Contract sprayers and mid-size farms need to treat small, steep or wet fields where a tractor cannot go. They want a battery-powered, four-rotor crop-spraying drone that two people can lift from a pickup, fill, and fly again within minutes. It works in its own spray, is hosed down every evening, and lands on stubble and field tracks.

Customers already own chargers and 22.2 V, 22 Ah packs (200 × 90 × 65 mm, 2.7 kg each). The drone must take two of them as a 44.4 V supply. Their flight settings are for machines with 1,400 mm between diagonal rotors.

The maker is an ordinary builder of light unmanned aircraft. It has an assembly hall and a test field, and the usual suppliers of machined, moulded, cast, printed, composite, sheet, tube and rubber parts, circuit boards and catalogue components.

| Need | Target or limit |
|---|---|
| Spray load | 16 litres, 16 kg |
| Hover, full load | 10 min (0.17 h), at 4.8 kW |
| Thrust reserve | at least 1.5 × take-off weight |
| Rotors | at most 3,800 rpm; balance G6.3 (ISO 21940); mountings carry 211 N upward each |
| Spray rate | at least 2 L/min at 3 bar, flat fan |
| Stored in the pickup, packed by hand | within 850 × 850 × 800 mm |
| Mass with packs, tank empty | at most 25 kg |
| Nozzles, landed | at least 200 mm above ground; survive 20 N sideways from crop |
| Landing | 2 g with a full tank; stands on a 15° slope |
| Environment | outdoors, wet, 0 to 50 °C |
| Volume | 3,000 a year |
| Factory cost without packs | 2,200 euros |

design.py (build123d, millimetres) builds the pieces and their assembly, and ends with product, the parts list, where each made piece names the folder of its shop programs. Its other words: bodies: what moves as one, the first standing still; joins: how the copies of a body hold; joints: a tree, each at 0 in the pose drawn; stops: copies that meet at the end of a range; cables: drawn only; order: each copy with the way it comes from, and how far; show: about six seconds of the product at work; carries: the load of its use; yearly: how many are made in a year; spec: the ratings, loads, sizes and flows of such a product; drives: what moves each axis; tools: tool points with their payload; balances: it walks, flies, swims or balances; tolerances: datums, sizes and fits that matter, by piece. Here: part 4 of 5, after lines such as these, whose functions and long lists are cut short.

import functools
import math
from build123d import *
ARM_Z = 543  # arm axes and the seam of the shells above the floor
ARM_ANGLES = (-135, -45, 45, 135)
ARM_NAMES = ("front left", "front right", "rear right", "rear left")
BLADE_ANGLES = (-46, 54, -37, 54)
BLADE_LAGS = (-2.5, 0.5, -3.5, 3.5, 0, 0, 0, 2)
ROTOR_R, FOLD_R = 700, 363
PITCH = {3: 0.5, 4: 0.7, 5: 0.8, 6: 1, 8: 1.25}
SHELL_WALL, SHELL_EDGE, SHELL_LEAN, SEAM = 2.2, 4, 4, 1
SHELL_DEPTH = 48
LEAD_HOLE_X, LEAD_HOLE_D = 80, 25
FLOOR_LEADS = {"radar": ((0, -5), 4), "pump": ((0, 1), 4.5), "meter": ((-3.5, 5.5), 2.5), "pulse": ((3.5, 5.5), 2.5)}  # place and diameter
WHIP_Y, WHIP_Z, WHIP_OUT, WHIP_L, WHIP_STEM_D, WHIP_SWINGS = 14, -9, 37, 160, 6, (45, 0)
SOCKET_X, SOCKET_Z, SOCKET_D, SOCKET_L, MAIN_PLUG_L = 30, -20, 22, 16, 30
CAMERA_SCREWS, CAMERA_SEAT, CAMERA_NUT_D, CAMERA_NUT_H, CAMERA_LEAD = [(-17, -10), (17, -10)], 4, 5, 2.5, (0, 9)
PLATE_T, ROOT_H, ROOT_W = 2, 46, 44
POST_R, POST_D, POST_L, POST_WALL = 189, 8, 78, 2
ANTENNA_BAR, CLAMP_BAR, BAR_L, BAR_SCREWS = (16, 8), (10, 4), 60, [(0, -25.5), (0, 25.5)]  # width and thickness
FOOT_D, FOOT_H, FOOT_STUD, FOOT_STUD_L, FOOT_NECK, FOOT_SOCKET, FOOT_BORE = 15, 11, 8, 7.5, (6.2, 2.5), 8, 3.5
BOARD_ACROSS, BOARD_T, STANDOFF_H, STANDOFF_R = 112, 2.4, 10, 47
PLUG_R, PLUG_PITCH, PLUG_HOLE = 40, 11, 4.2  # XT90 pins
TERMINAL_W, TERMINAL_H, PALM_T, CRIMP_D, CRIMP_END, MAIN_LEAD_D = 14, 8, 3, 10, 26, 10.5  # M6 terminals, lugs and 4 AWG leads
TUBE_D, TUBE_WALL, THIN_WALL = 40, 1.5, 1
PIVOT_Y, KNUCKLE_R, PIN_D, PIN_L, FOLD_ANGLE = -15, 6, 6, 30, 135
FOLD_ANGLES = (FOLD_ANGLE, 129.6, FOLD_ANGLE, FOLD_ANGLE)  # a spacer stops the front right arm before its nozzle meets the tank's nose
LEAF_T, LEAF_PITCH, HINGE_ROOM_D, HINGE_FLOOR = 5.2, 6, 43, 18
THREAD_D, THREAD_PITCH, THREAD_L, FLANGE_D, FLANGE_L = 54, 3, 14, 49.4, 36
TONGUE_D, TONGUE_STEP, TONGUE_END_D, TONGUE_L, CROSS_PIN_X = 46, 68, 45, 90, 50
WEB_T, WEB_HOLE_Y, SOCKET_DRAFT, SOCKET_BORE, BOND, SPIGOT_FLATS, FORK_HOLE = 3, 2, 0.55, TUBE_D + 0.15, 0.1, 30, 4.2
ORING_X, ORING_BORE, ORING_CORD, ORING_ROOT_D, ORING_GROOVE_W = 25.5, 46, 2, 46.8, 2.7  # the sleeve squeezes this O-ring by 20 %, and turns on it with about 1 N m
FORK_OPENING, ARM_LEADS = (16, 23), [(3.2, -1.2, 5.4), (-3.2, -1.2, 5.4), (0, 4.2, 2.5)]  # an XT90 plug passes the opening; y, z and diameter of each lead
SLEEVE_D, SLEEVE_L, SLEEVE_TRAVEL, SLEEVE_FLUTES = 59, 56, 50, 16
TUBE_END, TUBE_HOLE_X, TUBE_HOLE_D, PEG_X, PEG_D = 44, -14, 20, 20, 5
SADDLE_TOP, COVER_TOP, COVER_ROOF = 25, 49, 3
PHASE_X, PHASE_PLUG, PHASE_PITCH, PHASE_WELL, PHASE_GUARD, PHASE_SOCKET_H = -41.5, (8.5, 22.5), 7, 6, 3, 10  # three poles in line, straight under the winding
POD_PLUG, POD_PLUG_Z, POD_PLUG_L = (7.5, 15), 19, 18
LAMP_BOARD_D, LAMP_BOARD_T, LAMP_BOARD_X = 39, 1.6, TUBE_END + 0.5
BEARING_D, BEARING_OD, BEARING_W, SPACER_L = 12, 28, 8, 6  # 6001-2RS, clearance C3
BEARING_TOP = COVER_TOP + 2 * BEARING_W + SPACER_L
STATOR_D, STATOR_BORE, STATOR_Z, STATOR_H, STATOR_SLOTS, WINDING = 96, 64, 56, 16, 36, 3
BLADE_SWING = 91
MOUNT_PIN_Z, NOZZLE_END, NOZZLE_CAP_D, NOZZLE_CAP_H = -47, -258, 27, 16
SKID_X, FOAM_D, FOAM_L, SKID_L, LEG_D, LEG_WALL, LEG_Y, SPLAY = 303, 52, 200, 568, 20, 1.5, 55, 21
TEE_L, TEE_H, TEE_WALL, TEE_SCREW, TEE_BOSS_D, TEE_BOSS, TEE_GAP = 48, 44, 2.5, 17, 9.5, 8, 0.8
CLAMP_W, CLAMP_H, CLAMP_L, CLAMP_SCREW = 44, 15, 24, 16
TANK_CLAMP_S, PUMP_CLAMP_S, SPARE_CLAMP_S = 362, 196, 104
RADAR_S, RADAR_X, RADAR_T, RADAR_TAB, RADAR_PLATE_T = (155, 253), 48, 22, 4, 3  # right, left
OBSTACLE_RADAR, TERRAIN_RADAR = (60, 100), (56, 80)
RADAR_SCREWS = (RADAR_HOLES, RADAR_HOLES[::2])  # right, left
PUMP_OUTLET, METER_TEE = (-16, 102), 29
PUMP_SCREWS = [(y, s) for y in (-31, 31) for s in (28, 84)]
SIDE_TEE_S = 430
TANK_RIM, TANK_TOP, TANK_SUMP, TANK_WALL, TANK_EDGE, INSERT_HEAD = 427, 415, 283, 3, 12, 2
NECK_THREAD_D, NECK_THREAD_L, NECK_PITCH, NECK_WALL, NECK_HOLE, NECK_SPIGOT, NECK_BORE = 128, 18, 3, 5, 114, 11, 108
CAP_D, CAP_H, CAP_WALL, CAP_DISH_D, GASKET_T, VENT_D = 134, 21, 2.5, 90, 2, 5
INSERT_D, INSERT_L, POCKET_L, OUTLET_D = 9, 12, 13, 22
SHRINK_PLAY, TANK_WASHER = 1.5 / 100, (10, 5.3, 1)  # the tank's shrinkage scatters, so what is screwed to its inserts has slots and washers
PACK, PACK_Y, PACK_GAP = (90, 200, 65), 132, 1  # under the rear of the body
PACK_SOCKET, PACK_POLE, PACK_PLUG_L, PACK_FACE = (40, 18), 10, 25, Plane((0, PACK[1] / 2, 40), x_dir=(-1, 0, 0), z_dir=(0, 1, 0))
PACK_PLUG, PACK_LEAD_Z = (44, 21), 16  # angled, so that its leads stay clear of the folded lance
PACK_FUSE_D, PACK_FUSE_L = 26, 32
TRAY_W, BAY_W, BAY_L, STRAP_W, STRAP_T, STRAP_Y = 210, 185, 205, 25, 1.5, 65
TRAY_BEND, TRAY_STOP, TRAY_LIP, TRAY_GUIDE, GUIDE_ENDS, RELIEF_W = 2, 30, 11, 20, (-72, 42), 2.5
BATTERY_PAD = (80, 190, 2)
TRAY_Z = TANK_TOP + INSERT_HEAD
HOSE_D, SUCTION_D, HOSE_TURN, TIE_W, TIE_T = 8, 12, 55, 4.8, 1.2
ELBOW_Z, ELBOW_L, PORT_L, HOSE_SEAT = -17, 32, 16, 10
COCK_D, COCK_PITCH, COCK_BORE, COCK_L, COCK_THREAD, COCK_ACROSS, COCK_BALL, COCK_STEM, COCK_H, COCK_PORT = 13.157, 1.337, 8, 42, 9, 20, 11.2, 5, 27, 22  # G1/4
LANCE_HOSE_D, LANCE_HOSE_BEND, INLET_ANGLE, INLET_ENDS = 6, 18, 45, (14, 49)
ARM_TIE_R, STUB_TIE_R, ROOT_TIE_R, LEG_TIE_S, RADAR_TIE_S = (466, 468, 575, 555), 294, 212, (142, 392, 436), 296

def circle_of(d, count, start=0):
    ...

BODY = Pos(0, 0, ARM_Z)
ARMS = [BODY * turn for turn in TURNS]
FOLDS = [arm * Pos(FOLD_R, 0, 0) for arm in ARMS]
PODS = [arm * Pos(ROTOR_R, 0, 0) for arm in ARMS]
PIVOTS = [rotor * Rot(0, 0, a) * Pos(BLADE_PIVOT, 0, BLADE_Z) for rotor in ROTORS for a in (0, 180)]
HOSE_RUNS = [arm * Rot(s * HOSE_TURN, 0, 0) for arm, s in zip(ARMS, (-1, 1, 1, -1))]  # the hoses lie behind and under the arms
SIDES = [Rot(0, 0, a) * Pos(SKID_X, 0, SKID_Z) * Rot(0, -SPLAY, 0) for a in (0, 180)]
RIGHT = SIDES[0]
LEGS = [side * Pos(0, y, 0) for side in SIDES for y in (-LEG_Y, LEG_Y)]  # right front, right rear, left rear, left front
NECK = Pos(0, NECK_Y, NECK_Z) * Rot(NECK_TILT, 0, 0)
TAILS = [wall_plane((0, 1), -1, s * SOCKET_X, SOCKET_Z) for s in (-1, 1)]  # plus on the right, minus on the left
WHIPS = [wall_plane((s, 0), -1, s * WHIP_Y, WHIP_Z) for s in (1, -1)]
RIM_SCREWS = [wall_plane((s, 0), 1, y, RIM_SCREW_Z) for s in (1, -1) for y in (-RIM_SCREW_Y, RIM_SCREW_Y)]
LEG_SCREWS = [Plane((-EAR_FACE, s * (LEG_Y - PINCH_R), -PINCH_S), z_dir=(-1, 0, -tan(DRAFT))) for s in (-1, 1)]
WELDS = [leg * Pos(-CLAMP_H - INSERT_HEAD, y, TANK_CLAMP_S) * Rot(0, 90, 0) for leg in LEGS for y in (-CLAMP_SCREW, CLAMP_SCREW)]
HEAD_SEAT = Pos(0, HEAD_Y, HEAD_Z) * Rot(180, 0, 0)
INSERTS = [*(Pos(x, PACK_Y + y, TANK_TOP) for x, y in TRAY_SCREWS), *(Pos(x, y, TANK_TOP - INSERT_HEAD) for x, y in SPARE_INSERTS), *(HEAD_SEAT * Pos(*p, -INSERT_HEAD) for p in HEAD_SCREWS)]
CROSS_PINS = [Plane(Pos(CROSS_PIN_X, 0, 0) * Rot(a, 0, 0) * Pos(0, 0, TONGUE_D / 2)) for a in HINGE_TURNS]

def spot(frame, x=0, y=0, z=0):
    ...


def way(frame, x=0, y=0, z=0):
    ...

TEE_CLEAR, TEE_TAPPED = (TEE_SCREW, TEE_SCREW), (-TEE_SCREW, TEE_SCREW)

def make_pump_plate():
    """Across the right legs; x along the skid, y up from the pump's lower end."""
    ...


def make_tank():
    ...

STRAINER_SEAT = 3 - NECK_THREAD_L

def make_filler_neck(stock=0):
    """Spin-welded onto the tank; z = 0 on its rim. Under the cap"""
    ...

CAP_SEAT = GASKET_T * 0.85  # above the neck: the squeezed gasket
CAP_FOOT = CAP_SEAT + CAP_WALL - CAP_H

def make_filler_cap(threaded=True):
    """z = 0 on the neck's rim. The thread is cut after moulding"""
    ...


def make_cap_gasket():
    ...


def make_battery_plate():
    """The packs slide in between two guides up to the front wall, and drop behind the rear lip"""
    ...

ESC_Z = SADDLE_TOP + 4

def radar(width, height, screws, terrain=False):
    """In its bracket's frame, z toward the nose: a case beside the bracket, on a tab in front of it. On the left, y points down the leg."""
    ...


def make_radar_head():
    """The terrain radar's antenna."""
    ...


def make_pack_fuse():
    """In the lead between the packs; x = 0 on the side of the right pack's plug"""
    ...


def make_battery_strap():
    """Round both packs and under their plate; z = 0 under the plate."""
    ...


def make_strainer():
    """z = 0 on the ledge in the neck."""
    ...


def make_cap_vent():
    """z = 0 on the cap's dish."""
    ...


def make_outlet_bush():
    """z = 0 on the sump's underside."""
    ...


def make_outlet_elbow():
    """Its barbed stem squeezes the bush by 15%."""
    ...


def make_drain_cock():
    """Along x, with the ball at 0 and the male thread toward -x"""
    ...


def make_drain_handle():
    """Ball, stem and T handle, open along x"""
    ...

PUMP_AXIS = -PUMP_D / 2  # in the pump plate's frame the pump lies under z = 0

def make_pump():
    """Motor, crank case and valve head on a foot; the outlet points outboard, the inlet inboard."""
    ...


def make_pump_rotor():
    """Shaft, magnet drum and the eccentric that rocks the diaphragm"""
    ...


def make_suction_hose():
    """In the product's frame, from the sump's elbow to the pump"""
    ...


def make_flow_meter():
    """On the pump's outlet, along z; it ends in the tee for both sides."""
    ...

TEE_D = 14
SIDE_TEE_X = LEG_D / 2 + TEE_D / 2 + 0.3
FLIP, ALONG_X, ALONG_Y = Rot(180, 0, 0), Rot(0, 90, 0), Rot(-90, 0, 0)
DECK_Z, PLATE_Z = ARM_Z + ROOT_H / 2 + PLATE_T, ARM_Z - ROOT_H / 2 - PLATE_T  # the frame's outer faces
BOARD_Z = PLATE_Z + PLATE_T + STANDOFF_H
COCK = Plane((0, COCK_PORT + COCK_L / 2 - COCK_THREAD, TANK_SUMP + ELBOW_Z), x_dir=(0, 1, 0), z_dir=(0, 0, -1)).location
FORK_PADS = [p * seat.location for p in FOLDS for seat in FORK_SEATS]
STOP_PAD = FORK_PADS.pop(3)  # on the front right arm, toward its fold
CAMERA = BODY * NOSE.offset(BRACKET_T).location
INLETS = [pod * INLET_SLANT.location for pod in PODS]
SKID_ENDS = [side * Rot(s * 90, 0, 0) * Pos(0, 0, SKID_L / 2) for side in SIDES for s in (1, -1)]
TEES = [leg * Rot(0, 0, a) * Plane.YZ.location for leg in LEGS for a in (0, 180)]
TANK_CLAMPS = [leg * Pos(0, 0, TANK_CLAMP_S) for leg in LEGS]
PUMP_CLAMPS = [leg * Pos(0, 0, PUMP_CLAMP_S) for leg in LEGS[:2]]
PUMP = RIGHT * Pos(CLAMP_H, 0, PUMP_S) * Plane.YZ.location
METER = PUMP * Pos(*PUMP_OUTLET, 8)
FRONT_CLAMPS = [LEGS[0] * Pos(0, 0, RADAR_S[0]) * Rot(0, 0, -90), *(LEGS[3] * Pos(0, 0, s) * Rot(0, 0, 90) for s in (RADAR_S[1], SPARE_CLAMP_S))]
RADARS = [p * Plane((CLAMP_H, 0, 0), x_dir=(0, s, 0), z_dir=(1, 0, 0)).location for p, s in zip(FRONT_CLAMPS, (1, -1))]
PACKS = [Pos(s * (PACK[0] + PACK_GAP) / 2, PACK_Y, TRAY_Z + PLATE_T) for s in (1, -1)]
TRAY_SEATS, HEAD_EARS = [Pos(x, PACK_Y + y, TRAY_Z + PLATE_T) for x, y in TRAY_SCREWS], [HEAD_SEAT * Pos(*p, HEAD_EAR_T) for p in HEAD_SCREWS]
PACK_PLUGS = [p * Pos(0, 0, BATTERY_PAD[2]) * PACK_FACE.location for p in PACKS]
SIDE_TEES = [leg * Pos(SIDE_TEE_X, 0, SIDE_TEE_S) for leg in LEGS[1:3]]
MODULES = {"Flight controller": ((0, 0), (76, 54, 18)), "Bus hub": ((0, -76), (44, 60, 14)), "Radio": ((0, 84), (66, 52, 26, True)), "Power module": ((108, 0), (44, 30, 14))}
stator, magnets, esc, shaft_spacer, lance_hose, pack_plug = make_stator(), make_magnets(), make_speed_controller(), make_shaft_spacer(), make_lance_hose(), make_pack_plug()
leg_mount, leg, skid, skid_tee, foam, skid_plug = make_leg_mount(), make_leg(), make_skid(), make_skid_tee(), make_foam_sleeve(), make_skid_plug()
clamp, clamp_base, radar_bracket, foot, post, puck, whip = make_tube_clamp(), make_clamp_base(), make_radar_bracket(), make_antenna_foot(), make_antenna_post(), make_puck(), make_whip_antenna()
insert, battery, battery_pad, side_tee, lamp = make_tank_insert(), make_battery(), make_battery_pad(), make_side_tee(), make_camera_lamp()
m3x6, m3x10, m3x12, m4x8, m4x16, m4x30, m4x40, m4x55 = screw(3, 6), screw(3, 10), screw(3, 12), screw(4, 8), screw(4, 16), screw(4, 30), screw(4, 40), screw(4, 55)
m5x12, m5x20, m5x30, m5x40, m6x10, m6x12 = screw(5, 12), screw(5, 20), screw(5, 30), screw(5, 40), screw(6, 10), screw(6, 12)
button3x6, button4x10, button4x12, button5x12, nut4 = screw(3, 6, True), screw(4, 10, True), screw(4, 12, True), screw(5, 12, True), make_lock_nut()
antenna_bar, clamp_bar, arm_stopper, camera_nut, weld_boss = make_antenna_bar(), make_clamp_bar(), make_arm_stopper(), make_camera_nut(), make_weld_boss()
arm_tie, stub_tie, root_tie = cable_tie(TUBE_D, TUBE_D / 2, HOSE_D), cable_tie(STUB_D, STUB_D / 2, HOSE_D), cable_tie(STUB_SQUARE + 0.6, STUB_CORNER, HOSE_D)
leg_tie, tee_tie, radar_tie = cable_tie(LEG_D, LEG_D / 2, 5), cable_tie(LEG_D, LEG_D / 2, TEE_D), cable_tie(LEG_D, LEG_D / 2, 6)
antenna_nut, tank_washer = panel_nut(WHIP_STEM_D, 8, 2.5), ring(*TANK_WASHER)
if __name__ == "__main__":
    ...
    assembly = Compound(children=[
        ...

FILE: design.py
        *[side * ALONG_Y * skid for side in SIDES],  # Skid
        *[p * skid_tee for p in TEES],  # Skid tee
        *[p * Pos(*TEE_CLEAR, TEE_BOSS) * m4x16 for p in TEES],  # Tee screw, thread lock
        *[p * foam for p in SKID_ENDS],  # Foam sleeve
        *[p * skid_plug for p in SKID_ENDS],  # Skid plug
        Location() * make_tank(),  # Tank-1
        *[p * insert for p in INSERTS],  # Tank insert
        *[p * weld_boss for p in WELDS],  # Weld boss
        *[p * insert for p in WELDS],  # Boss insert
        *[p * Rot(0, 0, a) * clamp for p in TANK_CLAMPS for a in (0, 180)],  # Leg clamp
        *[p * clamp for p in PUMP_CLAMPS],  # Leg clamp
        *[p * Pos(CLAMP_H, y, 0) * ALONG_X * m5x40 for p in TANK_CLAMPS for y in (-CLAMP_SCREW, CLAMP_SCREW)],  # Tank screw, thread lock
        NECK * make_filler_neck(),  # Filler neck-1
        NECK * Pos(0, 0, STRAINER_SEAT) * make_strainer(),  # Strainer-1
        NECK * make_cap_gasket(),  # Cap gasket-1
        NECK * make_filler_cap(),  # Filler cap-1
        NECK * Pos(0, 0, CAP_SEAT + CAP_WALL - 2) * make_cap_vent(),  # Cap vent-1
        Pos(0, 0, TANK_SUMP) * make_outlet_bush(),  # Outlet bush-1
        Pos(0, 0, TANK_SUMP) * make_outlet_elbow(),  # Outlet elbow-1
        COCK * make_drain_cock(),  # Drain cock-1
        COCK * Rot(0, 0, -90) * make_drain_handle(),  # Drain handle-1
        Pos(0, PACK_Y, TRAY_Z) * make_battery_plate(),  # Battery plate-1
        *[p * tank_washer for p in TRAY_SEATS + HEAD_EARS],  # Tank washer
        *[p * Pos(0, 0, TANK_WASHER[2]) * m5x12 for p in TRAY_SEATS],  # Plate screw, thread lock
        *[p * battery_pad for p in PACKS],  # Battery pad
        *[p * Pos(0, 0, BATTERY_PAD[2]) * battery for p in PACKS],  # Battery
        *[p * pack_plug for p in PACK_PLUGS],  # Pack plug
        PACK_PLUGS[0] * Pos(PACK_PLUG[0] / 2, 0, PACK_LEAD_Z) * make_pack_fuse(),  # Pack fuse-1
        Pos(0, PACK_Y + STRAP_Y, TRAY_Z) * make_battery_strap(),  # Battery strap-1
        PUMP * make_pump_plate(),  # Pump plate-1
        PUMP * make_pump(),  # Pump-1
        PUMP * make_pump_rotor(),  # Pump rotor-1
        *[PUMP * Pos(*p, PLATE_T) * m4x8 for p in PUMP_SCREWS],  # Pump screw, thread lock
        Location() * make_suction_hose(),  # Suction hose-1
        METER * make_flow_meter(),  # Flow meter-1
        *[p * clamp for p in FRONT_CLAMPS],  # Radar clamp
        *[p * Rot(0, 0, 180) * clamp_base for p in PUMP_CLAMPS + FRONT_CLAMPS],  # Clamp base
        *[p * Pos(CLAMP_H + t, y, 0) * ALONG_X * m5x30 for p, t in zip(PUMP_CLAMPS + FRONT_CLAMPS, (PLATE_T, PLATE_T, RADAR_PLATE_T, RADAR_PLATE_T, 0)) for y in (-CLAMP_SCREW, CLAMP_SCREW)],  # Clamp screw, thread lock
        *[p * radar_bracket for p in RADARS],  # Radar bracket
        RADARS[0] * radar(*OBSTACLE_RADAR, RADAR_SCREWS[0]),  # Obstacle radar-1
        RADARS[1] * radar(*TERRAIN_RADAR, RADAR_SCREWS[1], terrain=True),  # Terrain radar-1
        *[p * Pos(*q, RADAR_PLATE_T + RADAR_TAB) * m4x16 for p, holes in zip(RADARS, RADAR_SCREWS) for q in holes],  # Radar screw
        *[p * Pos(*q) * FLIP * nut4 for p, holes in zip(RADARS, RADAR_SCREWS) for q in holes],  # Radar nut
        HEAD_SEAT * make_radar_head(),  # Radar head-1
        *[p * Pos(0, 0, TANK_WASHER[2]) * m5x12 for p in HEAD_EARS],  # Head screw, nylon patch
        LEGS[3] * Pos(0, 0, RADAR_TIE_S) * Rot(0, 0, -90) * radar_tie,  # Radar tie-1
        *[p * side_tee for p in SIDE_TEES],  # Side tee
        *[p * Pos(0, 0, SIDE_TEE_S - 4) * tee_tie for p in LEGS[1:3]],  # Tee tie
        *[LEGS[3] * Pos(0, 0, s) * Rot(0, 0, -90) * leg_tie for s in LEG_TIE_S],  # Leg tie
        *[arm * Pos(r, 0, 0) * ALONG_X * arm_tie for arm, r in zip(HOSE_RUNS, ARM_TIE_R)],  # Arm tie
        *[arm * Pos(STUB_TIE_R, 0, 0) * ALONG_X * stub_tie for arm in HOSE_RUNS[::3]],  # Stub tie
        *[arm * Pos(ROOT_TIE_R, 0, 0) * ALONG_X * root_tie for arm in ARMS[:2]],  # Root tie
    ])


# ======== The product
def one(name, k=0):
    return f"{name}-{k + 1}"


def some(name, count, k=0):
    """The k-th set of so many copies."""
    return [one(name, k * count + i) for i in range(count)]


def made(name, material, finish, **more):
    return {name: {"folder": name.lower().replace(" ", "_"), "material": material, "finish": finish, **more}}


def unit(name, sold_as, material, finish, grams, **more):
    return {name: {"bought": sold_as, "material": material, "finish": finish, "grams": grams, **more}}


def thread(male, d, start, end, pitch=None):
    return {"male": male, "d": d, "pitch": pitch or PITCH[d], "from": list(start), "to": list(end)}


def put(copies, frame=None, x=0, y=0, z=0, travel=40):
    step = {"put": [copies] if isinstance(copies, str) else copies}
    return {**step, "from": way(frame, x, y, z), "travel": travel} if frame else step


def group(name, steps, *arrival, **more):
    return [{"group": name, "steps": steps}, put("@" + name, *arrival, **more)]


def blade(k, i):
    return one("Blade CW" if k % 2 else "Blade CCW", k // 2 * 2 + i)


WORLD, EACH = Location(), list(enumerate(ARM_NAMES))
ALU, CAST, NYLON, SHEET = "aluminium 6061-T6", "aluminium A380", "PA6-GF30", "aluminium 5052-H32"
ORANGE, BLACK, SILVER, CARBON, ANODISED = "#f28a12 plastic", "#1d1d1f plastic", "#c9ccd1 paint", "#232325 paint", "#232325 anodised"
SCREWS = {"Deck screw, thread lock": "ISO4762 M5x12", "Root screw, thread lock": "ISO4762 M5x12", "Plate screw, thread lock": "ISO4762 M5x12", "Tank screw, thread lock": "ISO4762 M5x40", "Clamp screw, thread lock": "ISO4762 M5x30", "Mount screw, thread lock": "ISO4762 M5x20",
          "Shaft screw, thread lock": "ISO7380 M5x12", "Hub screw, thread lock": "ISO4762 M4x30", "Pod screw, thread lock": "ISO4762 M4x40", "Saddle screw, thread lock": "ISO4762 M4x16", "Tee screw, thread lock": "ISO4762 M4x16", "Pump screw, thread lock": "ISO4762 M4x8", "Radar screw": "ISO4762 M4x16",
          "Motor screw, thread lock": "ISO7380 M4x12", "Fork screw, thread lock": "ISO7380 M4x10", "Leg screw, thread lock": "ISO4762 M4x16", "Cover screw, thread lock": "ISO4762 M3x10", "Camera screw, nylon patch": "ISO4762 M3x12", "Lug screw, thread lock": "ISO4762 M3x6",
          "Standoff screw, thread lock": "ISO4762 M3x6", "Board screw, thread lock": "ISO4762 M3x6", "Rim screw, nylon patch": "ISO7380 M3x6", "Shell screw": "TAPPING 2.9x9.5", "Radar nut": "ISO10511 M4",
          "Blade screw, thread lock": "ISO4762 M6x12", "Lens screw, nylon patch": "ISO4762 M3x10", "Bar screw, thread lock": "ISO4762 M4x55", "Stop screw, thread lock": "ISO7380 M4x16", "Terminal screw, thread lock": "ISO4762 M6x10",
          "Controller screw, thread lock": "ISO4762 M3x12", "Head screw, nylon patch": "ISO4762 M5x12", "Tank washer": "ISO7089 M5"}
MOTOR_NAME = "frameless brushless motor 96 x 16, outer rotor, 36 slots and 42 magnets, sensorless, 110 rpm/V, 44.4 V 3600 W"
PUMP_NAME = "brushless motor 48 V 35 W with Hall sensors, controller with pulse input, and diaphragm pump head, 4 L/min open, 0.8 MPa shut off"
PHASE_NAME = "sealed blind-mate plug, three poles in line, keyed, 90 A, floating in a moulded-on silicone grommet"
INSERT_THREAD = [thread(False, 5, (0, 0, INSERT_HEAD), (0, 0, 1.5 - INSERT_L))]
COCK_NAME, BOSS_NAME = "mini ball valve G1/4, male to female, T handle, stainless, 15 bar", "spin-weld boss for a 16 mm hole, HDPE, with a closed M5 insert moulded in"

PIECES = {
    **made("Canopy", "ASA", ORANGE), **made("Lower shell", "ASA", ORANGE), **made("Camera bracket", "ASA", ORANGE),
    **made("Deck", SHEET, ANODISED), **made("Lower plate", SHEET, ANODISED), **made("Canopy lug", "aluminium 6063-T6", "aluminium"), **made("Power board", "FR4", "green"),
    **made("Inner arm", CAST, CARBON), **made("Arm collar", "rubber EPDM", "black rubber"), **made("Lead seal", "rubber EPDM", "black rubber"), **made("Leg boot", "rubber EPDM", "black rubber"),
    **made("Antenna bar", "aluminium 6063-T6", ANODISED, threads=[thread(False, FOOT_STUD, (0, 0, ANTENNA_BAR[1]), (0, 0, 0))]), **made("Clamp bar", "aluminium 6063-T6", ANODISED),
    **made("Hinge fork", CAST, CARBON, threads=[thread(True, THREAD_D, (-1, 0, 0), (-THREAD_L, 0, 0), THREAD_PITCH)]), **made("Hinge tongue", CAST, CARBON),
    **made("Lock sleeve", NYLON, BLACK, threads=[thread(False, THREAD_D, (0, 0, -THREAD_L), (0, 0, 0), THREAD_PITCH)]), **made("Outer arm", ALU, ANODISED),
    **made("Pod saddle", CAST, SILVER), **made("Pod clamp", CAST, SILVER), **made("Pod cover", CAST, SILVER), **made("Lens", "PC", "#e6d98f plastic"), **made("Lamp board", "FR4", "white"),
    **made("Motor base", CAST, SILVER), **made("Shaft spacer", ALU, "aluminium"),
    **made("Pivot bush", "stainless steel 303", "stainless steel"), **made("Motor shaft", "stainless steel 303", "stainless steel"), **made("Rotor ring", "mild steel S235", "black paint"),
    **made("Bell", CAST, SILVER), **made("Motor lid", CAST, SILVER), **made("Propeller hub", CAST, "black paint"), **made("Hub plate", SHEET, ANODISED),
    **made("Blade CCW", "PPS-GF40", "#48484c plastic"), **made("Blade CW", "PPS-GF40", "#48484c plastic"), **made("Lance mount", "rubber EPDM", "black rubber"), **made("Lance", ALU, ANODISED),
    **made("Leg mount", CAST, CARBON), **made("Leg", ALU, ANODISED), **made("Skid", ALU, ANODISED), **made("Skid tee", CAST, CARBON), **made("Foam sleeve", "foam", "#2b2b2b rubber"),
    **made("Leg clamp", "aluminium 6063-T6", ANODISED, folder="tube_clamp"), **made("Radar clamp", "aluminium 6063-T6", "aluminium", folder="tube_clamp"), **made("Clamp base", "aluminium 6063-T6", "aluminium"),
    **made("Radar bracket", SHEET, "aluminium"), **made("Pump plate", SHEET, ANODISED), **made("Battery plate", SHEET, "aluminium"),
    **made("Antenna foot", ALU, ANODISED, threads=[thread(True, FOOT_STUD, (0, 0, -FOOT_NECK[1]), (0, 0, -FOOT_STUD_L))]), **made("Antenna post", ALU, ANODISED),
    **made("Tank", "HDPE", "#dedcd8 plastic"), **made("Filler neck", "HDPE", "#dedcd8 plastic", threads=[thread(True, NECK_THREAD_D, (0, 0, -1), (0, 0, -NECK_THREAD_L), NECK_PITCH)]),
    **made("Filler cap", "PP", "#ecd010 plastic", threads=[thread(False, NECK_THREAD_D, (0, 0, CAP_FOOT), (0, 0, 0), NECK_PITCH)]), **made("Cap gasket", "rubber EPDM", "black rubber"),
    **made("Battery pad", "rubber EPDM", "black rubber"),
    **{name: {"bought": size, "material": "stainless steel 304", "finish": "blackened steel" if name.startswith("Hub") else "stainless steel"} for name, size in SCREWS.items()},
    "Bearing outer ring": {"bought": "BEARING 6001"}, "Bearing inner ring": {"bought": "BEARING 6001"},
    **unit("Shaft washer", "thick washer DIN 7349 M5, 15 x 2, stainless", "stainless steel 304", "stainless steel", 2.4),
    **unit("Blade washer", "thrust washer 36 x 20 x 1.5, acetal", "acetal (POM)", BLACK, 1.5),
    **unit("Pivot washer", "large washer ISO 7093 M6, 18 x 1.6, stainless", "stainless steel 304", "blackened steel", 2.8),
    **{k: v for name in ("Blade spring", "Bearing spring") for k, v in unit(name, "wave spring washer for bearing 6001, 27.6 x 23 x 0.3, 40 N, stainless", "stainless spring steel 301", "stainless steel", 0.43, flexible=True).items()},
    "Lock ring": {"bought": f"ORING {ORING_BORE}x{ORING_CORD}", "material": "rubber EPDM", "finish": "black rubber"},
    **unit("Hinge pin", "coiled spring pin ISO 8748 6 x 30, heavy duty, stainless", "stainless steel 304", "stainless steel", 4.9),
    **unit("Stop spacer", "aluminium round spacer M4 x 6, plain, outside 8", ALU, ANODISED, 0.5),
    **unit("Cross pin", "grooved pin ISO 8747 3 x 5, countersunk head, stainless", "stainless steel 304", "stainless steel", 0.3),
    **unit("Lance pin", "slotted spring pin ISO 8752 3 x 20, heavy duty, stainless", "stainless steel 304", "stainless steel", 0.7),
    **unit("Standoff", "hexagon standoff M3 x 10, female-female, 5.5 across flats, brass", "brass C360", "nickel", 1.7, threads=[thread(False, 3, (0, 0, 0), (0, 0, STANDOFF_H))]),
    **unit("Stator", MOTOR_NAME, "copper", "copper", 400),
    **unit("Magnets", MOTOR_NAME, "mild steel S235", "nickel", 68),
    **unit("Speed controller", "potted brushless speed controller 44.4 V 120 A, 1100 to 1940 us, with sockets for motor and supply, and a 12 V lamp output", "FR4", "#1f5c34 plastic", 95),
    **unit("Phase plug", PHASE_NAME, "PA6", BLACK, 9), **unit("Phase seal", PHASE_NAME, "silicone", "black rubber", 1),
    **unit("Pod plug", "sealed cable plug, two poles, keyed, 90 A", "PA6", BLACK, 6),
    **unit("Lead bush", "snap bushing for a 19 mm hole, 15.9 bore, nylon", "PA6", BLACK, 0.9, flexible=True),
    **unit("Lead sleeve", "silicone sleeving 3.5 x 2.5", "silicone", "black rubber", 0.1, flexible=True),
    **unit("Pack plug", "angled anti-spark battery plug, two poles, keyed, 250 A lasting, 400 A peak", "PA6", BLACK, 45),
    **unit("Pack fuse", "in-line battery fuse 300 A, 80 V DC, breaks 5 kA, potted", "PA6", BLACK, 45),
    **unit("Lance hose", "polyurethane hose 6 x 4, 1 MPa", "TPE", "#e8e8e4 plastic", 3, flexible=True),
    **unit("Lead grommet", "rubber grommet for a 25 mm hole, 25 x 19, 2 mm panel", "rubber EPDM", "black rubber", 3.4, flexible=True),
    **unit("Floor grommet", "split rubber grommet with four lead holes, for a 25 mm hole, 2 mm panel", "rubber EPDM", "black rubber", 4, flexible=True),
    **unit("Arm stopper", "blanking plug for a 3.5 mm hole, silicone", "silicone", "black rubber", 0.1, flexible=True),
    **{k: v for name, grams in (("Nose seal", 1.5), ("Tail seal", 1.6), ("Side seal", 1.5)) for k, v in unit(name, "self-adhesive T-section seal 7 x 3.3, EPDM sponge, cut to length", "foam", "black rubber", grams, flexible=True).items()},
    **unit("Board terminal", "board terminal M6, tinned brass, 320 A", "brass C360", "tin", 12, threads=[thread(False, 6, (0, 0, TERMINAL_H), (0, 0, 0))]),
    **unit("Lead lug", "tube lug 25 mm2, M6, tinned copper", "copper", "tin", 11),
    **unit("Arm socket", "XT90 board socket, right angle, 90 A", "PA6", "#f0c020 plastic", 8), **unit("Arm plug", "XT90 cable plug, 90 A", "PA6", "#f0c020 plastic", 8),
    **unit("Main socket", "sealed anti-spark panel socket, one pole, keyed, 250 A lasting, 400 A peak", "PA6", BLACK, 24, threads=[thread(True, SOCKET_D, (0, 0, 0), (0, 0, -12), 1.5)]),
    **unit("Socket nut", "panel nut M22 x 1.5, nylon", "PA6", BLACK, 2, threads=[thread(False, SOCKET_D, (0, 0, 0), (0, 0, 4), 1.5)]),
    **unit("Main plug", "sealed anti-spark cable plug, one pole, keyed, 250 A lasting, 400 A peak", "PA6", "#c0281e plastic", 26),
    **unit("Flight controller", "agricultural flight controller with doubled inertial sensors, compass and barometer, 5 V 3 W", "PC-ABS", "#3a3d44 plastic", 90),
    **unit("Bus hub", "CAN hub, 12 ports, 12 V", "PC-ABS", BLACK, 45), **unit("Radio", "2.4 GHz control and video link with fan, 12 V 5 W", "PC-ABS", BLACK, 95),
    **unit("Power module", "power module 6S to 14S, 5 V 3 A and 12 V 3 A out, with fuse and voltage sensing", "PC-ABS", BLACK, 40),
    **unit("Camera", "1080p camera with two lamps, 12 V 5 W", "ASA", "#111113 plastic", 85),
    **unit("Camera nut", "flanged press-in nut M3 for plastics, knurled, stainless", "stainless steel 304", "stainless steel", 1, threads=[thread(False, 3, (0, 0, -0.2), (0, 0, -SHELL_WALL - CAMERA_NUT_H))]),
    **unit("Camera lamp", "LED lamp with reflector, 20 mm, 12 V 1.5 W", "PC", "#e9e6d2 plastic", 3),
    **unit("Whip antenna", "2.4 GHz whip antenna with elbow and bulkhead socket", "ASA", BLACK, 22, threads=[thread(True, WHIP_STEM_D, (0, 0, 0), (0, 0, -5.6), 0.75)]),
    **unit("Antenna nut", "panel nut M6 x 0.75", "brass C360", "nickel", 0.6, threads=[thread(False, WHIP_STEM_D, (0, 0, 0), (0, 0, 2.5), 0.75)]),
    **unit("Satellite antenna", "GNSS puck antenna with compass", "ASA", BLACK, 45),
    **unit("Obstacle radar", "24 GHz obstacle radar, 12 V 2.5 W", "ASA", BLACK, 130),
    **unit("Terrain radar", "processor of a 24 GHz terrain radar, with a socket for its antenna head, 12 V 1 W", "ASA", BLACK, 80),
    **unit("Radar head", "antenna head of a 24 GHz terrain radar, 0.5 to 30 m, beam 43 x 30 degrees, sealed, 12 V 1 W", "ASA", BLACK, 50),
    **unit("Battery", "lithium polymer battery 6S 22.2 V 22 Ah, with protection and thermistor", "PVC", "#d6d4d2 plastic", 2700),
    **unit("Battery strap", "hook-and-loop strap 25 x 600", "fabric", "#2a2a2a plastic", 14, flexible=True),
    **unit("Pump", PUMP_NAME, NYLON, BLACK, 300, threads=[thread(False, 4, (*p, 0), (*p, -7)) for p in PUMP_SCREWS] + [thread(False, 10, (*PUMP_OUTLET, 8), (*PUMP_OUTLET, 0), 1)]),
    **unit("Pump rotor", PUMP_NAME, "stainless steel 304", "stainless steel", 90),
    **unit("Flow meter", "turbine flow meter 0.3 to 6 L/min, 5 V, with a push-in tee for 8 mm hose", "acetal (POM)", BLACK, 35, threads=[thread(True, 10, (0, 0, 0), (0, 0, -8), 1)]),
    **unit("Side tee", "push-in Y for 8 mm hose", "PBT-GF30", BLACK, 12), **unit("Lance inlet", "push-in reducer, 8 to 6 mm hose", "PBT-GF30", BLACK, 9),
    **unit("Nozzle body", "nozzle body with filter and anti-drip diaphragm valve, push-in for 6 mm hose, with a clip for a 15 mm lance", "PP", BLACK, 38, threads=[thread(True, 18, (0, 0, NOZZLE_END), (0, 0, NOZZLE_END - 9), 1.5)]),
    **unit("Nozzle cap", "winged nozzle cap", "PP", "#12905a plastic", 5, threads=[thread(False, 18, (0, 0, NOZZLE_END), (0, 0, NOZZLE_END - 10), 1.5)]),
    **unit("Nozzle tip", "flat fan tip 110 degrees, size 015, stainless orifice", "PP", "#12905a plastic", 2),
    **unit("Tank insert", "heat-set insert M5 for polyethylene, 9 x 14, closed end, knurled and grooved, stainless", "stainless steel 304", "blackened steel", 5, threads=INSERT_THREAD),
    **unit("Strainer", "basket strainer for a 108 mm filler neck", "PP", "white plastic", 32), **unit("Cap vent", "duckbill vent valve for a 5 mm hole, 5 L/min", "rubber EPDM", "black rubber", 0.2, flexible=True),
    **unit("Outlet bush", "tank grommet 22 x 14", "rubber EPDM", "black rubber", 4, flexible=True),
    **unit("Outlet elbow", "tank elbow with a push-in end for 12 mm hose and a G1/4 side port", "PP", BLACK, 17, threads=[thread(False, COCK_D, (0, COCK_PORT, ELBOW_Z), (0, COCK_PORT - COCK_THREAD - 1, ELBOW_Z), COCK_PITCH)]),
    **unit("Drain cock", COCK_NAME, "stainless steel 316", "stainless steel", 58, threads=[thread(True, COCK_D, (-COCK_L / 2, 0, 0), (COCK_THREAD - COCK_L / 2, 0, 0), COCK_PITCH)]),
    **unit("Drain handle", COCK_NAME, "stainless steel 316", "#c0281e paint", 9),
    **unit("Weld boss", BOSS_NAME, "HDPE", "#dedcd8 plastic", 3), **unit("Boss insert", BOSS_NAME, "stainless steel 304", "stainless steel", 5, threads=INSERT_THREAD),
    **unit("Suction hose", "polyurethane hose 12 x 9, 1 MPa", "TPE", "#e8e8e4 plastic", 9, flexible=True),
    **unit("Skid plug", "ribbed plug for a 20 mm tube", "LDPE", BLACK, 2, flexible=True),
    **{k: v for name in ("Arm tie", "Stub tie", "Root tie", "Leg tie", "Tee tie", "Radar tie") for k, v in unit(name, "cable tie 4.8 x 250, nylon, 220 N", "PA6", BLACK if name in ("Tee tie", "Radar tie") else "white plastic", 1.2, flexible=True).items()},
}

UNSCREWED = 360 * THREAD_L // THREAD_PITCH  # the sleeve rides on the outer arm, but its thread is on the fork; its turn and its slide are listed apart
BODIES, JOINTS, STOPS, DRIVES = {"frame": []}, [], [], []
JOINS = [*([name, "Deck-1", "glue"] for name in map(one, MODULES)), *([c, "Lower shell-1", "glue"] for c in ("Nose seal-1", "Tail seal-1", *some("Side seal", 2))), *([one("Pack plug", i), one("Battery", i), "press"] for i in range(2)), ["Pack fuse-1", "Pack plug-1", "glue"],
         ["Outlet bush-1", "Tank-1", "press"], ["Outlet elbow-1", "Outlet bush-1", "press"],
         ["Suction hose-1", "Outlet elbow-1", "press"], ["Suction hose-1", "Pump-1", "press"],
         ["Filler neck-1", "Tank-1", "weld"], ["Strainer-1", "Filler neck-1", "rests"], ["Cap gasket-1", "Filler cap-1", "press"], ["Cap vent-1", "Filler cap-1", "press"], *([c, "Tank-1", "press"] for c in some("Tank insert", len(INSERTS))),
         *([c, "Tank-1", "weld"] for c in some("Weld boss", len(WELDS))), *(["Battery strap-1", c, "tie"] for c in some("Battery", 2)), *([c, "Leg-4", "tie"] for c in (*some("Leg tie", 3), "Radar tie-1")),
         *([one(c, i), one("Leg", leg), "clamp"] for c, legs in (("Leg clamp", (0, 0, 1, 1, 2, 2, 3, 3, 0, 1)), ("Radar clamp", (0, 3, 3)), ("Clamp base", (0, 1, 0, 3, 3))) for i, leg in enumerate(legs))]
for i in range(2):
    JOINS += [[one("Floor grommet", i), "Lower shell-1", "press"], [one("Lead grommet", i), "Lower plate-1", "press"], [one("Battery pad", i), "Battery plate-1", "glue"],
              [one("Camera lamp", i), "Camera-1", "press"], [one("Antenna post", i), one("Antenna foot", i), "glue"], [one("Lead sleeve", i), one("Antenna foot", i), "press"],
              [one("Satellite antenna", i), one("Antenna post", i), "glue"], [one("Tee tie", i), one("Leg", i + 1), "tie"], [one("Tee tie", i), one("Side tee", i), "tie"],
              [one("Stub tie", i), one("Inner arm", 3 * i), "tie"], [one("Root tie", i), one("Inner arm", i), "tie"],
              [one("Main plug", i), one("Main socket", i), "press"], [one("Board terminal", i), "Power board-1", "solder"], [one("Leg boot", i), "Lower shell-1", "glue"], [one("Camera nut", i), "Lower shell-1", "press"],
              [one("Antenna bar", i), one("Inner arm", i), "clamp"], [one("Clamp bar", i), one("Inner arm", i), "clamp"], [one("Arm stopper", i), one("Inner arm", i + 2), "press"]]
for k, name in EACH:
    JOINS += [[one(a, k), one(b, k), how] for a, b, how in (
        ("Arm collar", "Inner arm", "press"), ("Arm plug", "Arm socket", "press"), ("Hinge fork", "Inner arm", "glue"), ("Hinge pin", "Hinge fork", "press"), ("Outer arm", "Hinge tongue", "glue"),
        ("Pod saddle", "Outer arm", "clamp"), ("Pod clamp", "Outer arm", "clamp"), ("Pod plug", "Speed controller", "press"),
        ("Lamp board", "Lens", "glue"), ("Stator", "Motor base", "glue"), ("Motor shaft", "Bell", "press"), ("Rotor ring", "Bell", "glue"), ("Magnets", "Rotor ring", "glue"), ("Motor lid", "Bell", "glue"),
        ("Lance mount", "Pod clamp", "press"), ("Lance", "Lance mount", "press"), ("Nozzle body", "Lance", "clamp"),
        ("Lance hose", "Nozzle body", "press"), ("Lance inlet", "Lance hose", "press"),
        ("Lead seal", "Hinge fork", "press"), ("Phase seal", "Pod cover", "press"), ("Phase plug", "Speed controller", "press"), ("Arm tie", "Outer arm", "tie"))]
    JOINS += [[one("Arm socket", k), "Power board-1", "solder"], *([one(c, k), one("Skid", k // 2), "press"] for c in ("Foam sleeve", "Skid plug")),
              *([c, tube_, "clamp"] for c in some("Skid tee", 2, k) for tube_ in (one("Leg", k), one("Skid", k // 2))),
              *([c, one("Propeller hub", k), "press"] for c in some("Pivot bush", 2, k)), *([c, one("Motor shaft", k), "press"] for c in some("Bearing inner ring", 2, k))]
    JOINS += [[one("Leg mount", k // 2), one("Leg", k), "clamp"], *([c, one("Hinge tongue", k), "press"] for c in some("Cross pin", 3, k)),
              *([c, one(end, k), "press"] for c, end in zip(some("Lance pin", 2, k), ("Pod clamp", "Lance")))]
    JOINS += [[c, one(wall, k), how] for c, wall, how in zip(some("Lead bush", 2, k), ("Hinge tongue", "Pod saddle"), ("snap", "press"))]
    arm, rotor, lock = f"{name} arm", f"{name} rotor", f"{name} lock"
    BODIES[lock] = [one("Lock sleeve", k)]
    BODIES[arm] = [*(one(c, k) for c in ("Hinge tongue", "Outer arm", "Pod saddle", "Pod clamp", "Pod cover", "Speed controller", "Lens", "Lens screw, nylon patch", "Lamp board", "Motor base", "Stator",
                                         "Bearing spring", "Phase plug", "Phase seal", "Pod plug", "Lock ring", "Lance mount", "Lance", "Lance hose", "Lance inlet", "Nozzle body", "Nozzle cap", "Nozzle tip", "Arm tie")),
                   *some("Pod screw, thread lock", 2, k), *some("Saddle screw, thread lock", 2, k), *some("Cover screw, thread lock", 4, k), *some("Motor screw, thread lock", 4, k), *some("Bearing outer ring", 2, k), *some("Lead bush", 2, k),
                   *some("Cross pin", 3, k), *some("Lance pin", 2, k), *some("Controller screw, thread lock", 2, k)]
    BODIES[rotor] = [*(one(c, k) for c in ("Motor shaft", "Shaft spacer", "Shaft washer", "Shaft screw, thread lock", "Bell", "Rotor ring", "Magnets", "Motor lid", "Propeller hub", "Hub plate")),
                     *some("Hub screw, thread lock", 4, k), *some("Blade washer", 4, k), *(c for part in ("Pivot bush", "Blade spring", "Pivot washer", "Blade screw, thread lock", "Bearing inner ring") for c in some(part, 2, k))]
    # to fold: the hub is turned across the arm, both blades are laid inward, and the sleeve is screwed back
    across = (ARM_ANGLES[k] + 90 - BLADE_ANGLES[k] + 90) % 180 - 90
    inward = 90 * (1 if (BLADE_ANGLES[k] + across - ARM_ANGLES[k]) % 360 == 90 else -1)
    stowed = {rotor: across, f"{name} blade 1": inward - BLADE_LAGS[2 * k], f"{name} blade 2": -inward - BLADE_LAGS[2 * k + 1], f"{lock}.turn": UNSCREWED, f"{lock}.slide": SLEEVE_TRAVEL}
    to_tie = ARM_TIE_R[k] - TIE_W / 2 - (FOLD_R + SLEEVE_L - THREAD_L)
    JOINTS += [{"name": f"{name} fold", "type": "hinge", "on": "frame", "moves": arm, "at": spot(FOLDS[k], y=PIVOT_Y), "axis": [0, 0, -1], "range": [0, FOLD_ANGLES[k]], "after": stowed,
                "holds_by": [one("Hinge pin", k), one("Hinge tongue", k)]},
               {"name": lock, "type": "turn-slide", "on": arm, "moves": lock, "at": spot(FOLDS[k]), "axis": way(FOLDS[k], x=1), "range": {"slide": [0, to_tie], "turn": [0, UNSCREWED]},
                "holds_by": [one("Lock ring", k), one("Lock sleeve", k)]},
               {"name": rotor, "type": "hinge", "on": arm, "moves": rotor, "at": spot(PODS[k], z=BEARING_TOP - BEARING_W), "axis": [0, 0, 1]}]
    halves = [one("Hinge tongue", k), one("Hinge fork", k)]
    # drawn right back, the sleeve pushes the loose hose aside before it meets the hose's tie
    STOPS += [{"joint": f"{lock}.slide", "at": 0, "between": [one("Lock sleeve", k), one("Hinge tongue", k)]}, {"joint": f"{lock}.slide", "at": to_tie, "between": [one("Lock sleeve", k), one("Arm tie", k)]},
              {"joint": f"{name} fold", "at": 0, "between": halves},
              {"joint": f"{name} fold", "at": FOLD_ANGLES[k], "between": halves if FOLD_ANGLES[k] == FOLD_ANGLE else [one("Hinge tongue", k), "Stop screw, thread lock-1"]}]
    for i in range(2):
        swing = [-BLADE_SWING - BLADE_LAGS[2 * k + i], BLADE_SWING - BLADE_LAGS[2 * k + i]]
        BODIES[f"{name} blade {i + 1}"] = [blade(k, i)]
        JOINTS += [{"name": f"{name} blade {i + 1}", "type": "hinge", "on": rotor, "moves": f"{name} blade {i + 1}", "at": spot(PIVOTS[2 * k + i]), "axis": [0, 0, 1], "range": swing,
                    "holds_by": [one("Blade washer", 4 * k + 2 * i + 1), blade(k, i)]}]
        STOPS += [{"joint": f"{name} blade {i + 1}", "at": at, "between": [blade(k, i), one("Propeller hub", k)]} for at in swing]
    DRIVES += [{"joint": rotor, "by": [one("Stator", k), one("Magnets", k)], "rated": 4.5, "peak": 7, "speed": 25200, "brake": False}]
BODIES.update({"pump shaft": ["Pump rotor-1"], "cap": ["Filler cap-1", "Cap gasket-1", "Cap vent-1"], "drain": ["Drain handle-1"]})
JOINTS += [{"name": "pump", "type": "hinge", "on": "frame", "moves": "pump shaft", "at": spot(PUMP, y=40, z=PUMP_AXIS), "axis": way(PUMP, y=1)},
           {"name": "cap", "type": "screw", "on": "frame", "moves": "cap", "at": spot(NECK), "axis": way(NECK, z=1), "pitch": NECK_PITCH, "range": [0, 2160], "comes_out": True},
           {"name": "drain", "type": "hinge", "on": "frame", "moves": "drain", "at": spot(COCK), "axis": way(COCK, z=1), "range": [0, 90], "holds_by": ["Drain handle-1", "Drain cock-1"]}]
DRIVES += [{"joint": "pump", "by": ["Pump-1", "Pump rotor-1"], "rated": 0.09, "peak": 0.2, "speed": 18000, "brake": False}]

# Balance, to G6.3 at 3,800 rpm (ISO 21940: 16 g mm a kilogram)
#   Each bell is spun on its shaft with ring, magnets and lid, and trimmed with epoxy putty in two planes: inside the lid's skirt, and inside the ring below the magnets.
#   Blades are sorted by their moment about the rotor's axis, and stay together in pairs that differ by 50 g mm at most (0.2 %).
#   Each propeller is then hung by its pilot on a balancing arbor, and trimmed to 6 g mm by sanding the heavier blade under its tip.
def arm_steps(k):
    """Motor, pod, lance and propeller go onto the outer arm on the bench; bell and propeller are balanced before they go on."""
    name, f = ARM_NAMES[k], PODS[k]
    mine, bushes, lance_pins = lambda piece: one(piece, k), some("Lead bush", 2, k), some("Lance pin", 2, k)
    cross_pins = [put(c, FOLDS[k] * seat.location, z=1, travel=10) for c, seat in zip(some("Cross pin", 3, k), CROSS_PINS)]
    controller = [put(mine("Pod saddle")), put(bushes[1], f, z=1), put(mine("Speed controller"), f, z=1), put(some("Controller screw, thread lock", 2, k), f, z=1)]
    rings = [[one("Bearing outer ring", 2 * k + i), one("Bearing inner ring", 2 * k + i)] for i in range(2)]
    bell = [put(mine("Bell")), put(mine("Motor shaft"), f, z=1), put(mine("Rotor ring"), f, z=-1), put(mine("Magnets"), f, z=-1), put(mine("Motor lid"), f, z=1)]
    motor = [put(mine("Motor base")), put(mine("Stator"), f, z=1), put(rings[1], f, z=-1), put(mine("Shaft spacer"), f, z=-1), put(rings[0], f, z=-1), *group(f"{name} bell", bell, f, z=1, travel=50),
             put(mine("Shaft washer"), f, z=-1), put(mine("Shaft screw, thread lock"), f, z=-1), *group(f"{name} cover", [put(mine("Pod cover")), put([mine("Phase plug"), mine("Phase seal")], f, z=1), put(mine("Bearing spring"), f, z=1)], f, z=-1), put(some("Motor screw, thread lock", 4, k), f, z=-1),
             *group(f"{name} controller", controller, f, z=-1), put(some("Cover screw, thread lock", 4, k), f, z=-1), put(mine("Pod plug"), f, z=-1)]
    washers = some("Blade washer", 4, k)
    propeller = [put(mine("Propeller hub")), put(some("Pivot bush", 2, k), f, z=-1), put(some("Blade spring", 2, k), f, z=1), put(washers[1::2], f, z=1), put([blade(k, 0), blade(k, 1)], f, z=1), put(washers[::2], f, z=1), put(mine("Hub plate"), f, z=1),
                 put(some("Pivot washer", 2, k), f, z=1), put(some("Blade screw, thread lock", 2, k), f, z=1)]
    lance = [put(mine("Lance")), {"put": [mine("Lance hose")], "in_place": "threaded"}, put(mine("Lance mount"), f, z=1), put(lance_pins[1], f, y=1), put(mine("Lance inlet"), INLETS[k], z=1, travel=12),
             put(mine("Nozzle body"), f, z=-1), put(mine("Nozzle tip"), f, z=-1), put(mine("Nozzle cap"), f, z=-1)]
    return [put(mine("Hinge tongue")), put(bushes[0], f, x=-1), put(mine("Lock ring"), f, x=1, travel=80), put(mine("Outer arm"), f, x=1, travel=80), *cross_pins,
            *group(f"{name} fork", [put(mine("Hinge fork")), put(mine("Lead seal"), f, x=1)], f, x=-1), put(mine("Hinge pin"), f, z=1),
            put(mine("Lock sleeve"), f, x=1, travel=420), *group(f"{name} motor", motor, f, z=1), put(mine("Pod clamp"), f, z=-1), put(some("Saddle screw, thread lock", 2, k) + some("Pod screw, thread lock", 2, k), f, z=-1),
            *group(f"{name} lamp", [put(mine("Lens")), put(mine("Lamp board"), f, x=-1)], f, x=1), put(mine("Lens screw, nylon patch"), f, x=1),
            *group(f"{name} lance", lance, f, z=-1), put(lance_pins[0], f, y=1),
            *group(f"{name} propeller", propeller, f, z=1), put(some("Hub screw, thread lock", 4, k), f, z=1)]


def arm_plug_step(k):
    """The arm's leads are made up with both plugs: this one is fed through the inner arm, and is pushed home through the deck's opening."""
    x, y, _ = way(ARMS[k], x=1)
    return {"put": [one("Arm plug", k)], "path": [way(ARMS[k], x=12), [0, 0, 12], [math.copysign(10, x), math.copysign(20, -y), 0], [0, 0, 60]]}


def fork_steps(k):
    pads = [(one("Fork screw, thread lock", i), pad) for i, pad in enumerate(FORK_PADS) if (i + (i > 2)) // 3 == k]
    stop = [("Stop spacer-1", STOP_PAD), ("Stop screw, thread lock-1", STOP_PAD)] if FOLD_ANGLES[k] < FOLD_ANGLE else []
    return [put(c, pad, z=1) for c, pad in pads + stop]


# Leads and pressure hoses are laid as their pieces go in, and have no steps of their own
ORDER = [
    put("Lower plate-1"), put(some("Lead grommet", 2), WORLD, z=1),
    put(some("Standoff", 4), WORLD, z=1), put(some("Standoff screw, thread lock", 4), WORLD, z=-1),
    *group("power board", [put("Power board-1"), put(some("Arm socket", 4), WORLD, z=1), put(some("Board terminal", 2), WORLD, z=1)], WORLD, z=1), put(some("Board screw, thread lock", 4), WORLD, z=1),
    put(some("Inner arm", 4), WORLD, z=1, travel=60), put(some("Root screw, thread lock", 8), WORLD, z=-1), put(some("Leg mount", 2), WORLD, z=-1), put(some("Mount screw, thread lock", 8), WORLD, z=-1),
    *(put(one("Arm collar", k), ARMS[k], x=1, travel=200) for k in range(4)),
    *group("belly", [put("Lower shell-1"), put(some("Camera nut", 2), CAMERA, z=-1, travel=12), put(some("Floor grommet", 2), WORLD, z=1), put(["Nose seal-1", "Tail seal-1", *some("Side seal", 2)], WORLD, z=1),
                     put(some("Main socket", 2), TAILS[0].location, z=1), put(some("Socket nut", 2), TAILS[0].location, z=-1),
                     *(put(one(c, i), WHIPS[i].location, z=z) for i in range(2) for c, z in (("Whip antenna", 1), ("Antenna nut", -1)))], WORLD, z=-1, travel=100),
    put(some("Shell screw", 4), WORLD, z=1), put(some("Lead lug", 2), WORLD, z=1), put(some("Terminal screw, thread lock", 2), WORLD, z=1), *(put(one("Leg boot", i), side, z=-1) for i, side in enumerate(SIDES)),
    put("Camera bracket-1", CAMERA, z=1), *group("camera", [put("Camera-1"), put(some("Camera lamp", 2), CAMERA, z=1)], CAMERA, z=1), put(some("Camera screw, nylon patch", 2), CAMERA, z=1, travel=50),
    *group("deck", [put("Deck-1"), put(some("Canopy lug", 4), WORLD, z=1), put(some("Lug screw, thread lock", 4), WORLD, z=-1), put([one(c) for c in MODULES], WORLD, z=1)], WORLD, z=1), put(some("Deck screw, thread lock", 16), WORLD, z=1),
    put(some("Arm stopper", 2), WORLD, z=1), put(some("Antenna bar", 2), WORLD, z=1), put(some("Clamp bar", 2), WORLD, z=-1), put(some("Bar screw, thread lock", 4), WORLD, z=-1, travel=60),
    *(put(some(c, 2), WORLD, z=1) for c in ("Antenna foot", "Lead sleeve", "Antenna post", "Satellite antenna")),
    *(step for i, side in enumerate(SIDES) for step in (put(some("Leg", 2, i), side, z=-1, travel=60), put(some("Leg screw, thread lock", 2, i), side * LEG_SCREWS[0].location, z=1, travel=20))),
    *(put(one("Leg clamp", 2 * i + 1), LEGS[i], x=-1, travel=20) for i in range(4)),
    *group("tank", [put("Tank-1"), *(put(one("Tank insert", i), p, z=1, travel=20) for i, p in enumerate(INSERTS)), put("Filler neck-1", NECK, z=1), *(put([one("Weld boss", i), one("Boss insert", i)], p, z=1, travel=20) for i, p in enumerate(WELDS)), put("Outlet bush-1", WORLD, z=-1),
                    put("Radar head-1", WORLD, z=-1), put(some("Tank washer", 2, 2), WORLD, z=-1), put(some("Head screw, nylon patch", 2), WORLD, z=-1),
                    *group("outlet", [put("Outlet elbow-1"), put(["Drain cock-1", "Drain handle-1"], WORLD, y=1)], WORLD, z=-1),
                    put("Battery plate-1", WORLD, z=1), put(some("Tank washer", 4), WORLD, z=1), put(some("Plate screw, thread lock", 4), WORLD, z=1), put(some("Battery pad", 2), WORLD, z=1)], WORLD, y=-1, travel=460),
    *(step for i in range(4) for step in (put(one("Leg clamp", 2 * i), LEGS[i], x=1, travel=20), put(some("Tank screw, thread lock", 2, i), LEGS[i], x=1, travel=45))),
    put("Strainer-1", NECK, z=1, travel=90), *group("filler", [put("Filler cap-1"), put("Cap gasket-1", NECK, z=-1), put("Cap vent-1", NECK, z=1)], NECK, z=1),
    *(step for i, side in enumerate(SIDES) for step in (
        put(one("Skid", i), side, z=-1), put(some("Skid tee", 4, i)[::2], side, x=1), put(some("Skid tee", 4, i)[1::2], side, x=-1), put(some("Tee screw, thread lock", 4, i)[::2], side, x=1), put(some("Tee screw, thread lock", 4, i)[1::2], side, x=-1))),
    *(put(one(c, k), SKID_ENDS[k], z=1, travel=210) for c in ("Foam sleeve", "Skid plug") for k in range(4)),
    put(some("Clamp base", 5)[2:], WORLD, y=1, travel=20), put(some("Radar clamp", 3), WORLD, y=-1), put(some("Clamp base", 2), RIGHT, x=-1, travel=20), put(some("Leg clamp", 2, 4), RIGHT, x=1),
    *group("pump", [put(["Pump-1", "Pump rotor-1"]), put("Pump plate-1", PUMP, z=1), put(some("Pump screw, thread lock", 4), PUMP, z=1), put("Flow meter-1", PUMP, z=1)], PUMP, z=1, travel=100),
    put(some("Clamp screw, thread lock", 4), RIGHT, x=1), {"put": ["Suction hose-1"], "in_place": "threaded"},  # bent into its two push-in ends
    *(step for i, (name, own) in enumerate((("Obstacle radar", slice(3)), ("Terrain radar", slice(3, 5)))) for step in group(
        name.lower(), [put(one("Radar bracket", i)), put(one(name), WORLD, y=-1), put(some("Radar screw", 5)[own], WORLD, y=-1), put(some("Radar nut", 5)[own], WORLD, y=1)], WORLD, y=-1)),
    put(some("Clamp screw, thread lock", 10)[4:], WORLD, y=-1),
    *(step for k, name in EACH for step in (*group(f"{name} outer arm", arm_steps(k), ARMS[k], x=1, travel=60), *fork_steps(k), arm_plug_step(k))),
    put(some("Side tee", 2), WORLD, y=1),
    *({"put": some(c, n), "in_place": "tied"} for c, n in (("Tee tie", 2), ("Leg tie", 3), ("Radar tie", 1), ("Arm tie", 4), ("Stub tie", 2), ("Root tie", 2))),
    put("Canopy-1", WORLD, z=1, travel=150), *(put(some("Rim screw, nylon patch", 2, i), RIM_SCREWS[2 * i].location, z=1, travel=12) for i in range(2)),
    *({"put": [c], "path": [[0, 0, TRAY_LIP - PLATE_T - BATTERY_PAD[2] + 0.5], [0, 250, 0]]} for c in some("Battery", 2)), {"put": ["Battery strap-1"], "in_place": "threaded"},
    *group("pack lead", [put("Pack plug-1"), put("Pack fuse-1", PACK_PLUGS[0], x=1)], WORLD, y=1), put("Pack plug-2", WORLD, y=1), put(some("Main plug", 2), TAILS[0].location, z=1),
]


def cable(d, finish, *points):
    """Each point is (body, frame, x, y, z), and may end in the cable's direction there."""
    return {"d": d, "finish": finish, "through": [[body, spot(frame, *p[:3]), *([way(frame, *p[3])] if p[3:] else [])] for body, frame, *p in points]}


def on(frame, *points, body="frame"):
    return [(body, frame, *p) for p in points]


X, Y, Z, BACK_X, BACK_Y, DOWN = (1, 0, 0), (0, 1, 0), (0, 0, 1), (-1, 0, 0), (0, -1, 0), (0, 0, -1)
RED, DARK, GREY, HOSE = "#c0281e rubber", "black rubber", "#8c8c90 rubber", "#e8e8e4 plastic"
PORT_Z, PAD_Z, PIN_Z = DECK_Z + 6, BOARD_Z + BOARD_T, BOARD_Z + BOARD_T + 5 - ARM_Z


def arm_cables(k):
    arm, f, pod = f"{ARM_NAMES[k]} arm", ARMS[k], PODS[k]
    sx, sy = (round(v * math.sqrt(2)) for v in way(f, x=1)[:2])

    def run(y, z, turn):
        """Through the seal and the bushing of the hinge, then in two loose turns, which give the 40 mm that folding takes."""
        coil = [(FOLD_R + 85 + 24 * i, *circle_of(22, 1, turn + 90 * i)[0]) for i in range(9)]
        return [*on(f, (150, y, z + 4), (270, y, z), (FOLD_R - HINGE_FLOOR, WEB_HOLE_Y + y, z, X)), *on(f, (FOLD_R + HINGE_FLOOR, WEB_HOLE_Y + y, z, X), (FOLD_R + CROSS_PIN_X, WEB_HOLE_Y + y, z), *coil, body=arm)]

    beside = POD_PLUG[0] / 2 + 2  # the thin leads pass the bushing beside the pod plug
    *power, (signal_y, signal_z, signal_d) = ARM_LEADS
    leads = [cable(d, colour, *on(f, (PLUG_R + 28, s * PLUG_PITCH / 2, PIN_Z, X)), *run(y, z, 90 - s * 90), *on(pod, (TUBE_HOLE_X - 19, s * 5, 0, X), (TUBE_HOLE_X, s * POD_PLUG[1] / 4, POD_PLUG_Z, Z), body=arm))
             for (y, z, d), s, colour in zip(power, (1, -1), (RED, DARK))]
    signal = cable(signal_d, GREY, *on(WORLD, (sx * 25.5, sy * 19, PORT_Z, (sx, 0, 0)), (sx * 50, sy * 22, DECK_Z - 4), (sx * 60, sy * 45, ARM_Z + 9)), *run(signal_y, signal_z, 90), *on(pod, (TUBE_HOLE_X - 18, 0, 5, X), (TUBE_HOLE_X - beside, 0, 15, Z), (TUBE_HOLE_X - beside, 0, ESC_Z, Z), body=arm))
    phases = [cable(5.4, colour, *on(pod, (PHASE_X, y, COVER_TOP - PHASE_WELL, Z), (PHASE_X, y, STATOR_Z - WINDING, Z), body=arm)) for y, colour in zip((-PHASE_PITCH, 0, PHASE_PITCH), (RED, DARK, GREY))]
    lamp = cable(2, GREY, *on(pod, (TUBE_HOLE_X + beside, 0, ESC_Z, DOWN), (TUBE_HOLE_X + beside, 0, 15, DOWN), (8, 0, 0, X), (LAMP_BOARD_X, 0, 0, X), body=arm))
    side = SIDES[sx < 0]
    tee_y = (LEG_Y + sy * TEE_D / 2) * sx
    to_arm = on(WORLD, (sx * 157, 105, 494)) if sy > 0 else on(WORLD, (sx * 158, 5, 488), (sx * 152, -85, 492))
    under = -(TUBE_D + HOSE_D) / 2 - 0.3
    free = [(FOLD_R + SLEEVE_TRAVEL - 5, 0, -35), (FOLD_R + SLEEVE_TRAVEL + SLEEVE_L - THREAD_L, 0, -33)]  # clear of the sleeve when it is drawn back
    hose = cable(HOSE_D, HOSE, *on(side, (SIDE_TEE_X, tee_y, SIDE_TEE_S + 32, Z)), *to_arm, *on(f, *([] if sy > 0 else [(POST_R - 4, sx * 10, -39)]), (ROOT_TIE_R, 0, under + 0.7, X), (245, sx * 12, under - 1.5)), *on(HOSE_RUNS[k], (STUB_TIE_R, 0, under - 1, X), (FOLD_R - 50, 0, -30.5), (FOLD_R - 25, 0, -35)),
                 *on(HOSE_RUNS[k], *free, (ARM_TIE_R[k], 0, under, X), *([] if sy > 0 else [(570, 0, under - 1)]), body=arm), *on(INLETS[k], (0, 0, INLET_ENDS[1], DOWN), body=arm))
    return [*leads, signal, *phases, lamp, hose]


def through_floor(s, lead):
    """Down through the lower plate and its own hole in the shell's grommet."""
    (x, y), _ = FLOOR_LEADS[lead]
    return on(WORLD, (s * LEAD_HOLE_X + x, y, PLATE_Z + 4, DOWN), (s * LEAD_HOLE_X + x, y, ARM_Z - SHELL_DEPTH - 3, DOWN))


def radar_lead(s):
    """Down a front leg, and behind the bracket into the back of the case."""
    right = [(13, 10, 300), (20, 3, 235), (21, 1, 200), (30, 10, 180), (50, 16, 170), (RADAR_X + 16, 0, RADAR_S[0] + 12, BACK_Y)]
    left = [(2.2, -12.6, RADAR_TIE_S, DOWN), (3, -19.5, 268), (10, -21, 243), (30, -19, 230), (52, -16, 230), (RADAR_X + 16, 0, RADAR_S[1] - 20, Y)]
    leg, rear, down = (LEGS[0], 1, right) if s > 0 else (LEGS[3], -1, left)
    return cable(4, DARK, *on(WORLD, (s * 28.5, -76, PORT_Z, (s, 0, 0)), (s * 58, -52, PORT_Z + 6), (s * 74, -16, DECK_Z - 2)), *through_floor(s, "radar"), *on(WORLD, (s * 108, -22, 466)),
                 *on(leg, (0, rear * 12.8, LEG_TIE_S[2], DOWN), (0, rear * 13.5, LEG_TIE_S[1]), (2, rear * 25, TANK_CLAMP_S + CLAMP_L / 2), (7, rear * 26, TANK_CLAMP_S - CLAMP_L / 2), *down))


# Rails. 44.4 V: both packs in series, 22 Ah; 110 A in a loaded hover, 207 A at the motors' lasting torque, 320 A at their peak; by 4 AWG leads and two anti-spark main plugs to the power board. Pulling either plug cuts all drives. The 300 A fuse between the packs blows only on a dead short.
#   Each speed controller (120 A; its motor draws 80 A at most) takes two 10 AWG leads from an XT90 socket of the board to its pod plug, and feeds three 10 AWG phase leads through the phase plug, and the lamp board (12 V, 50 mA).
#   The pump (0.8 A) and the power module (0.6 A) each take a fused outlet of the board. The pump stands until its pulse lead starts it; into the four tips it gives 2.4 L/min at 3 bar, which is 12 W.
# 5 V, 3 A: power module to the flight controller, which feeds both satellite antennas and the flow meter, and sends each speed controller and the pump its pulse, each by a grey lead of its own.
# 12 V, 3 A: power module to the bus hub, which feeds both radars (the terrain radar its head in turn), and to the radio with its fan, which feeds the camera and its lamps.
# The motors have no encoder or brake, and the handset takes the place of a stop button.
CABLES = [
    *(c for k in range(4) for c in arm_cables(k)),
    *(cable(MAIN_LEAD_D, colour, *on(plug, (s * PACK_POLE, PACK_PLUG[1] / 2, PACK_LEAD_Z, Y)), *on(BODY * tail.location, (0, 0, MAIN_PLUG_L, DOWN)))
      for plug, tail, s, colour in zip(PACK_PLUGS, TAILS, (1, -1), (RED, DARK))),
    cable(MAIN_LEAD_D, RED, *on(PACK_PLUGS[0], (PACK_PLUG[0] / 2 + PACK_FUSE_L, 0, PACK_LEAD_Z, X)), *on(PACK_PLUGS[1], (-PACK_PLUG[0] / 2, 0, PACK_LEAD_Z, X))),
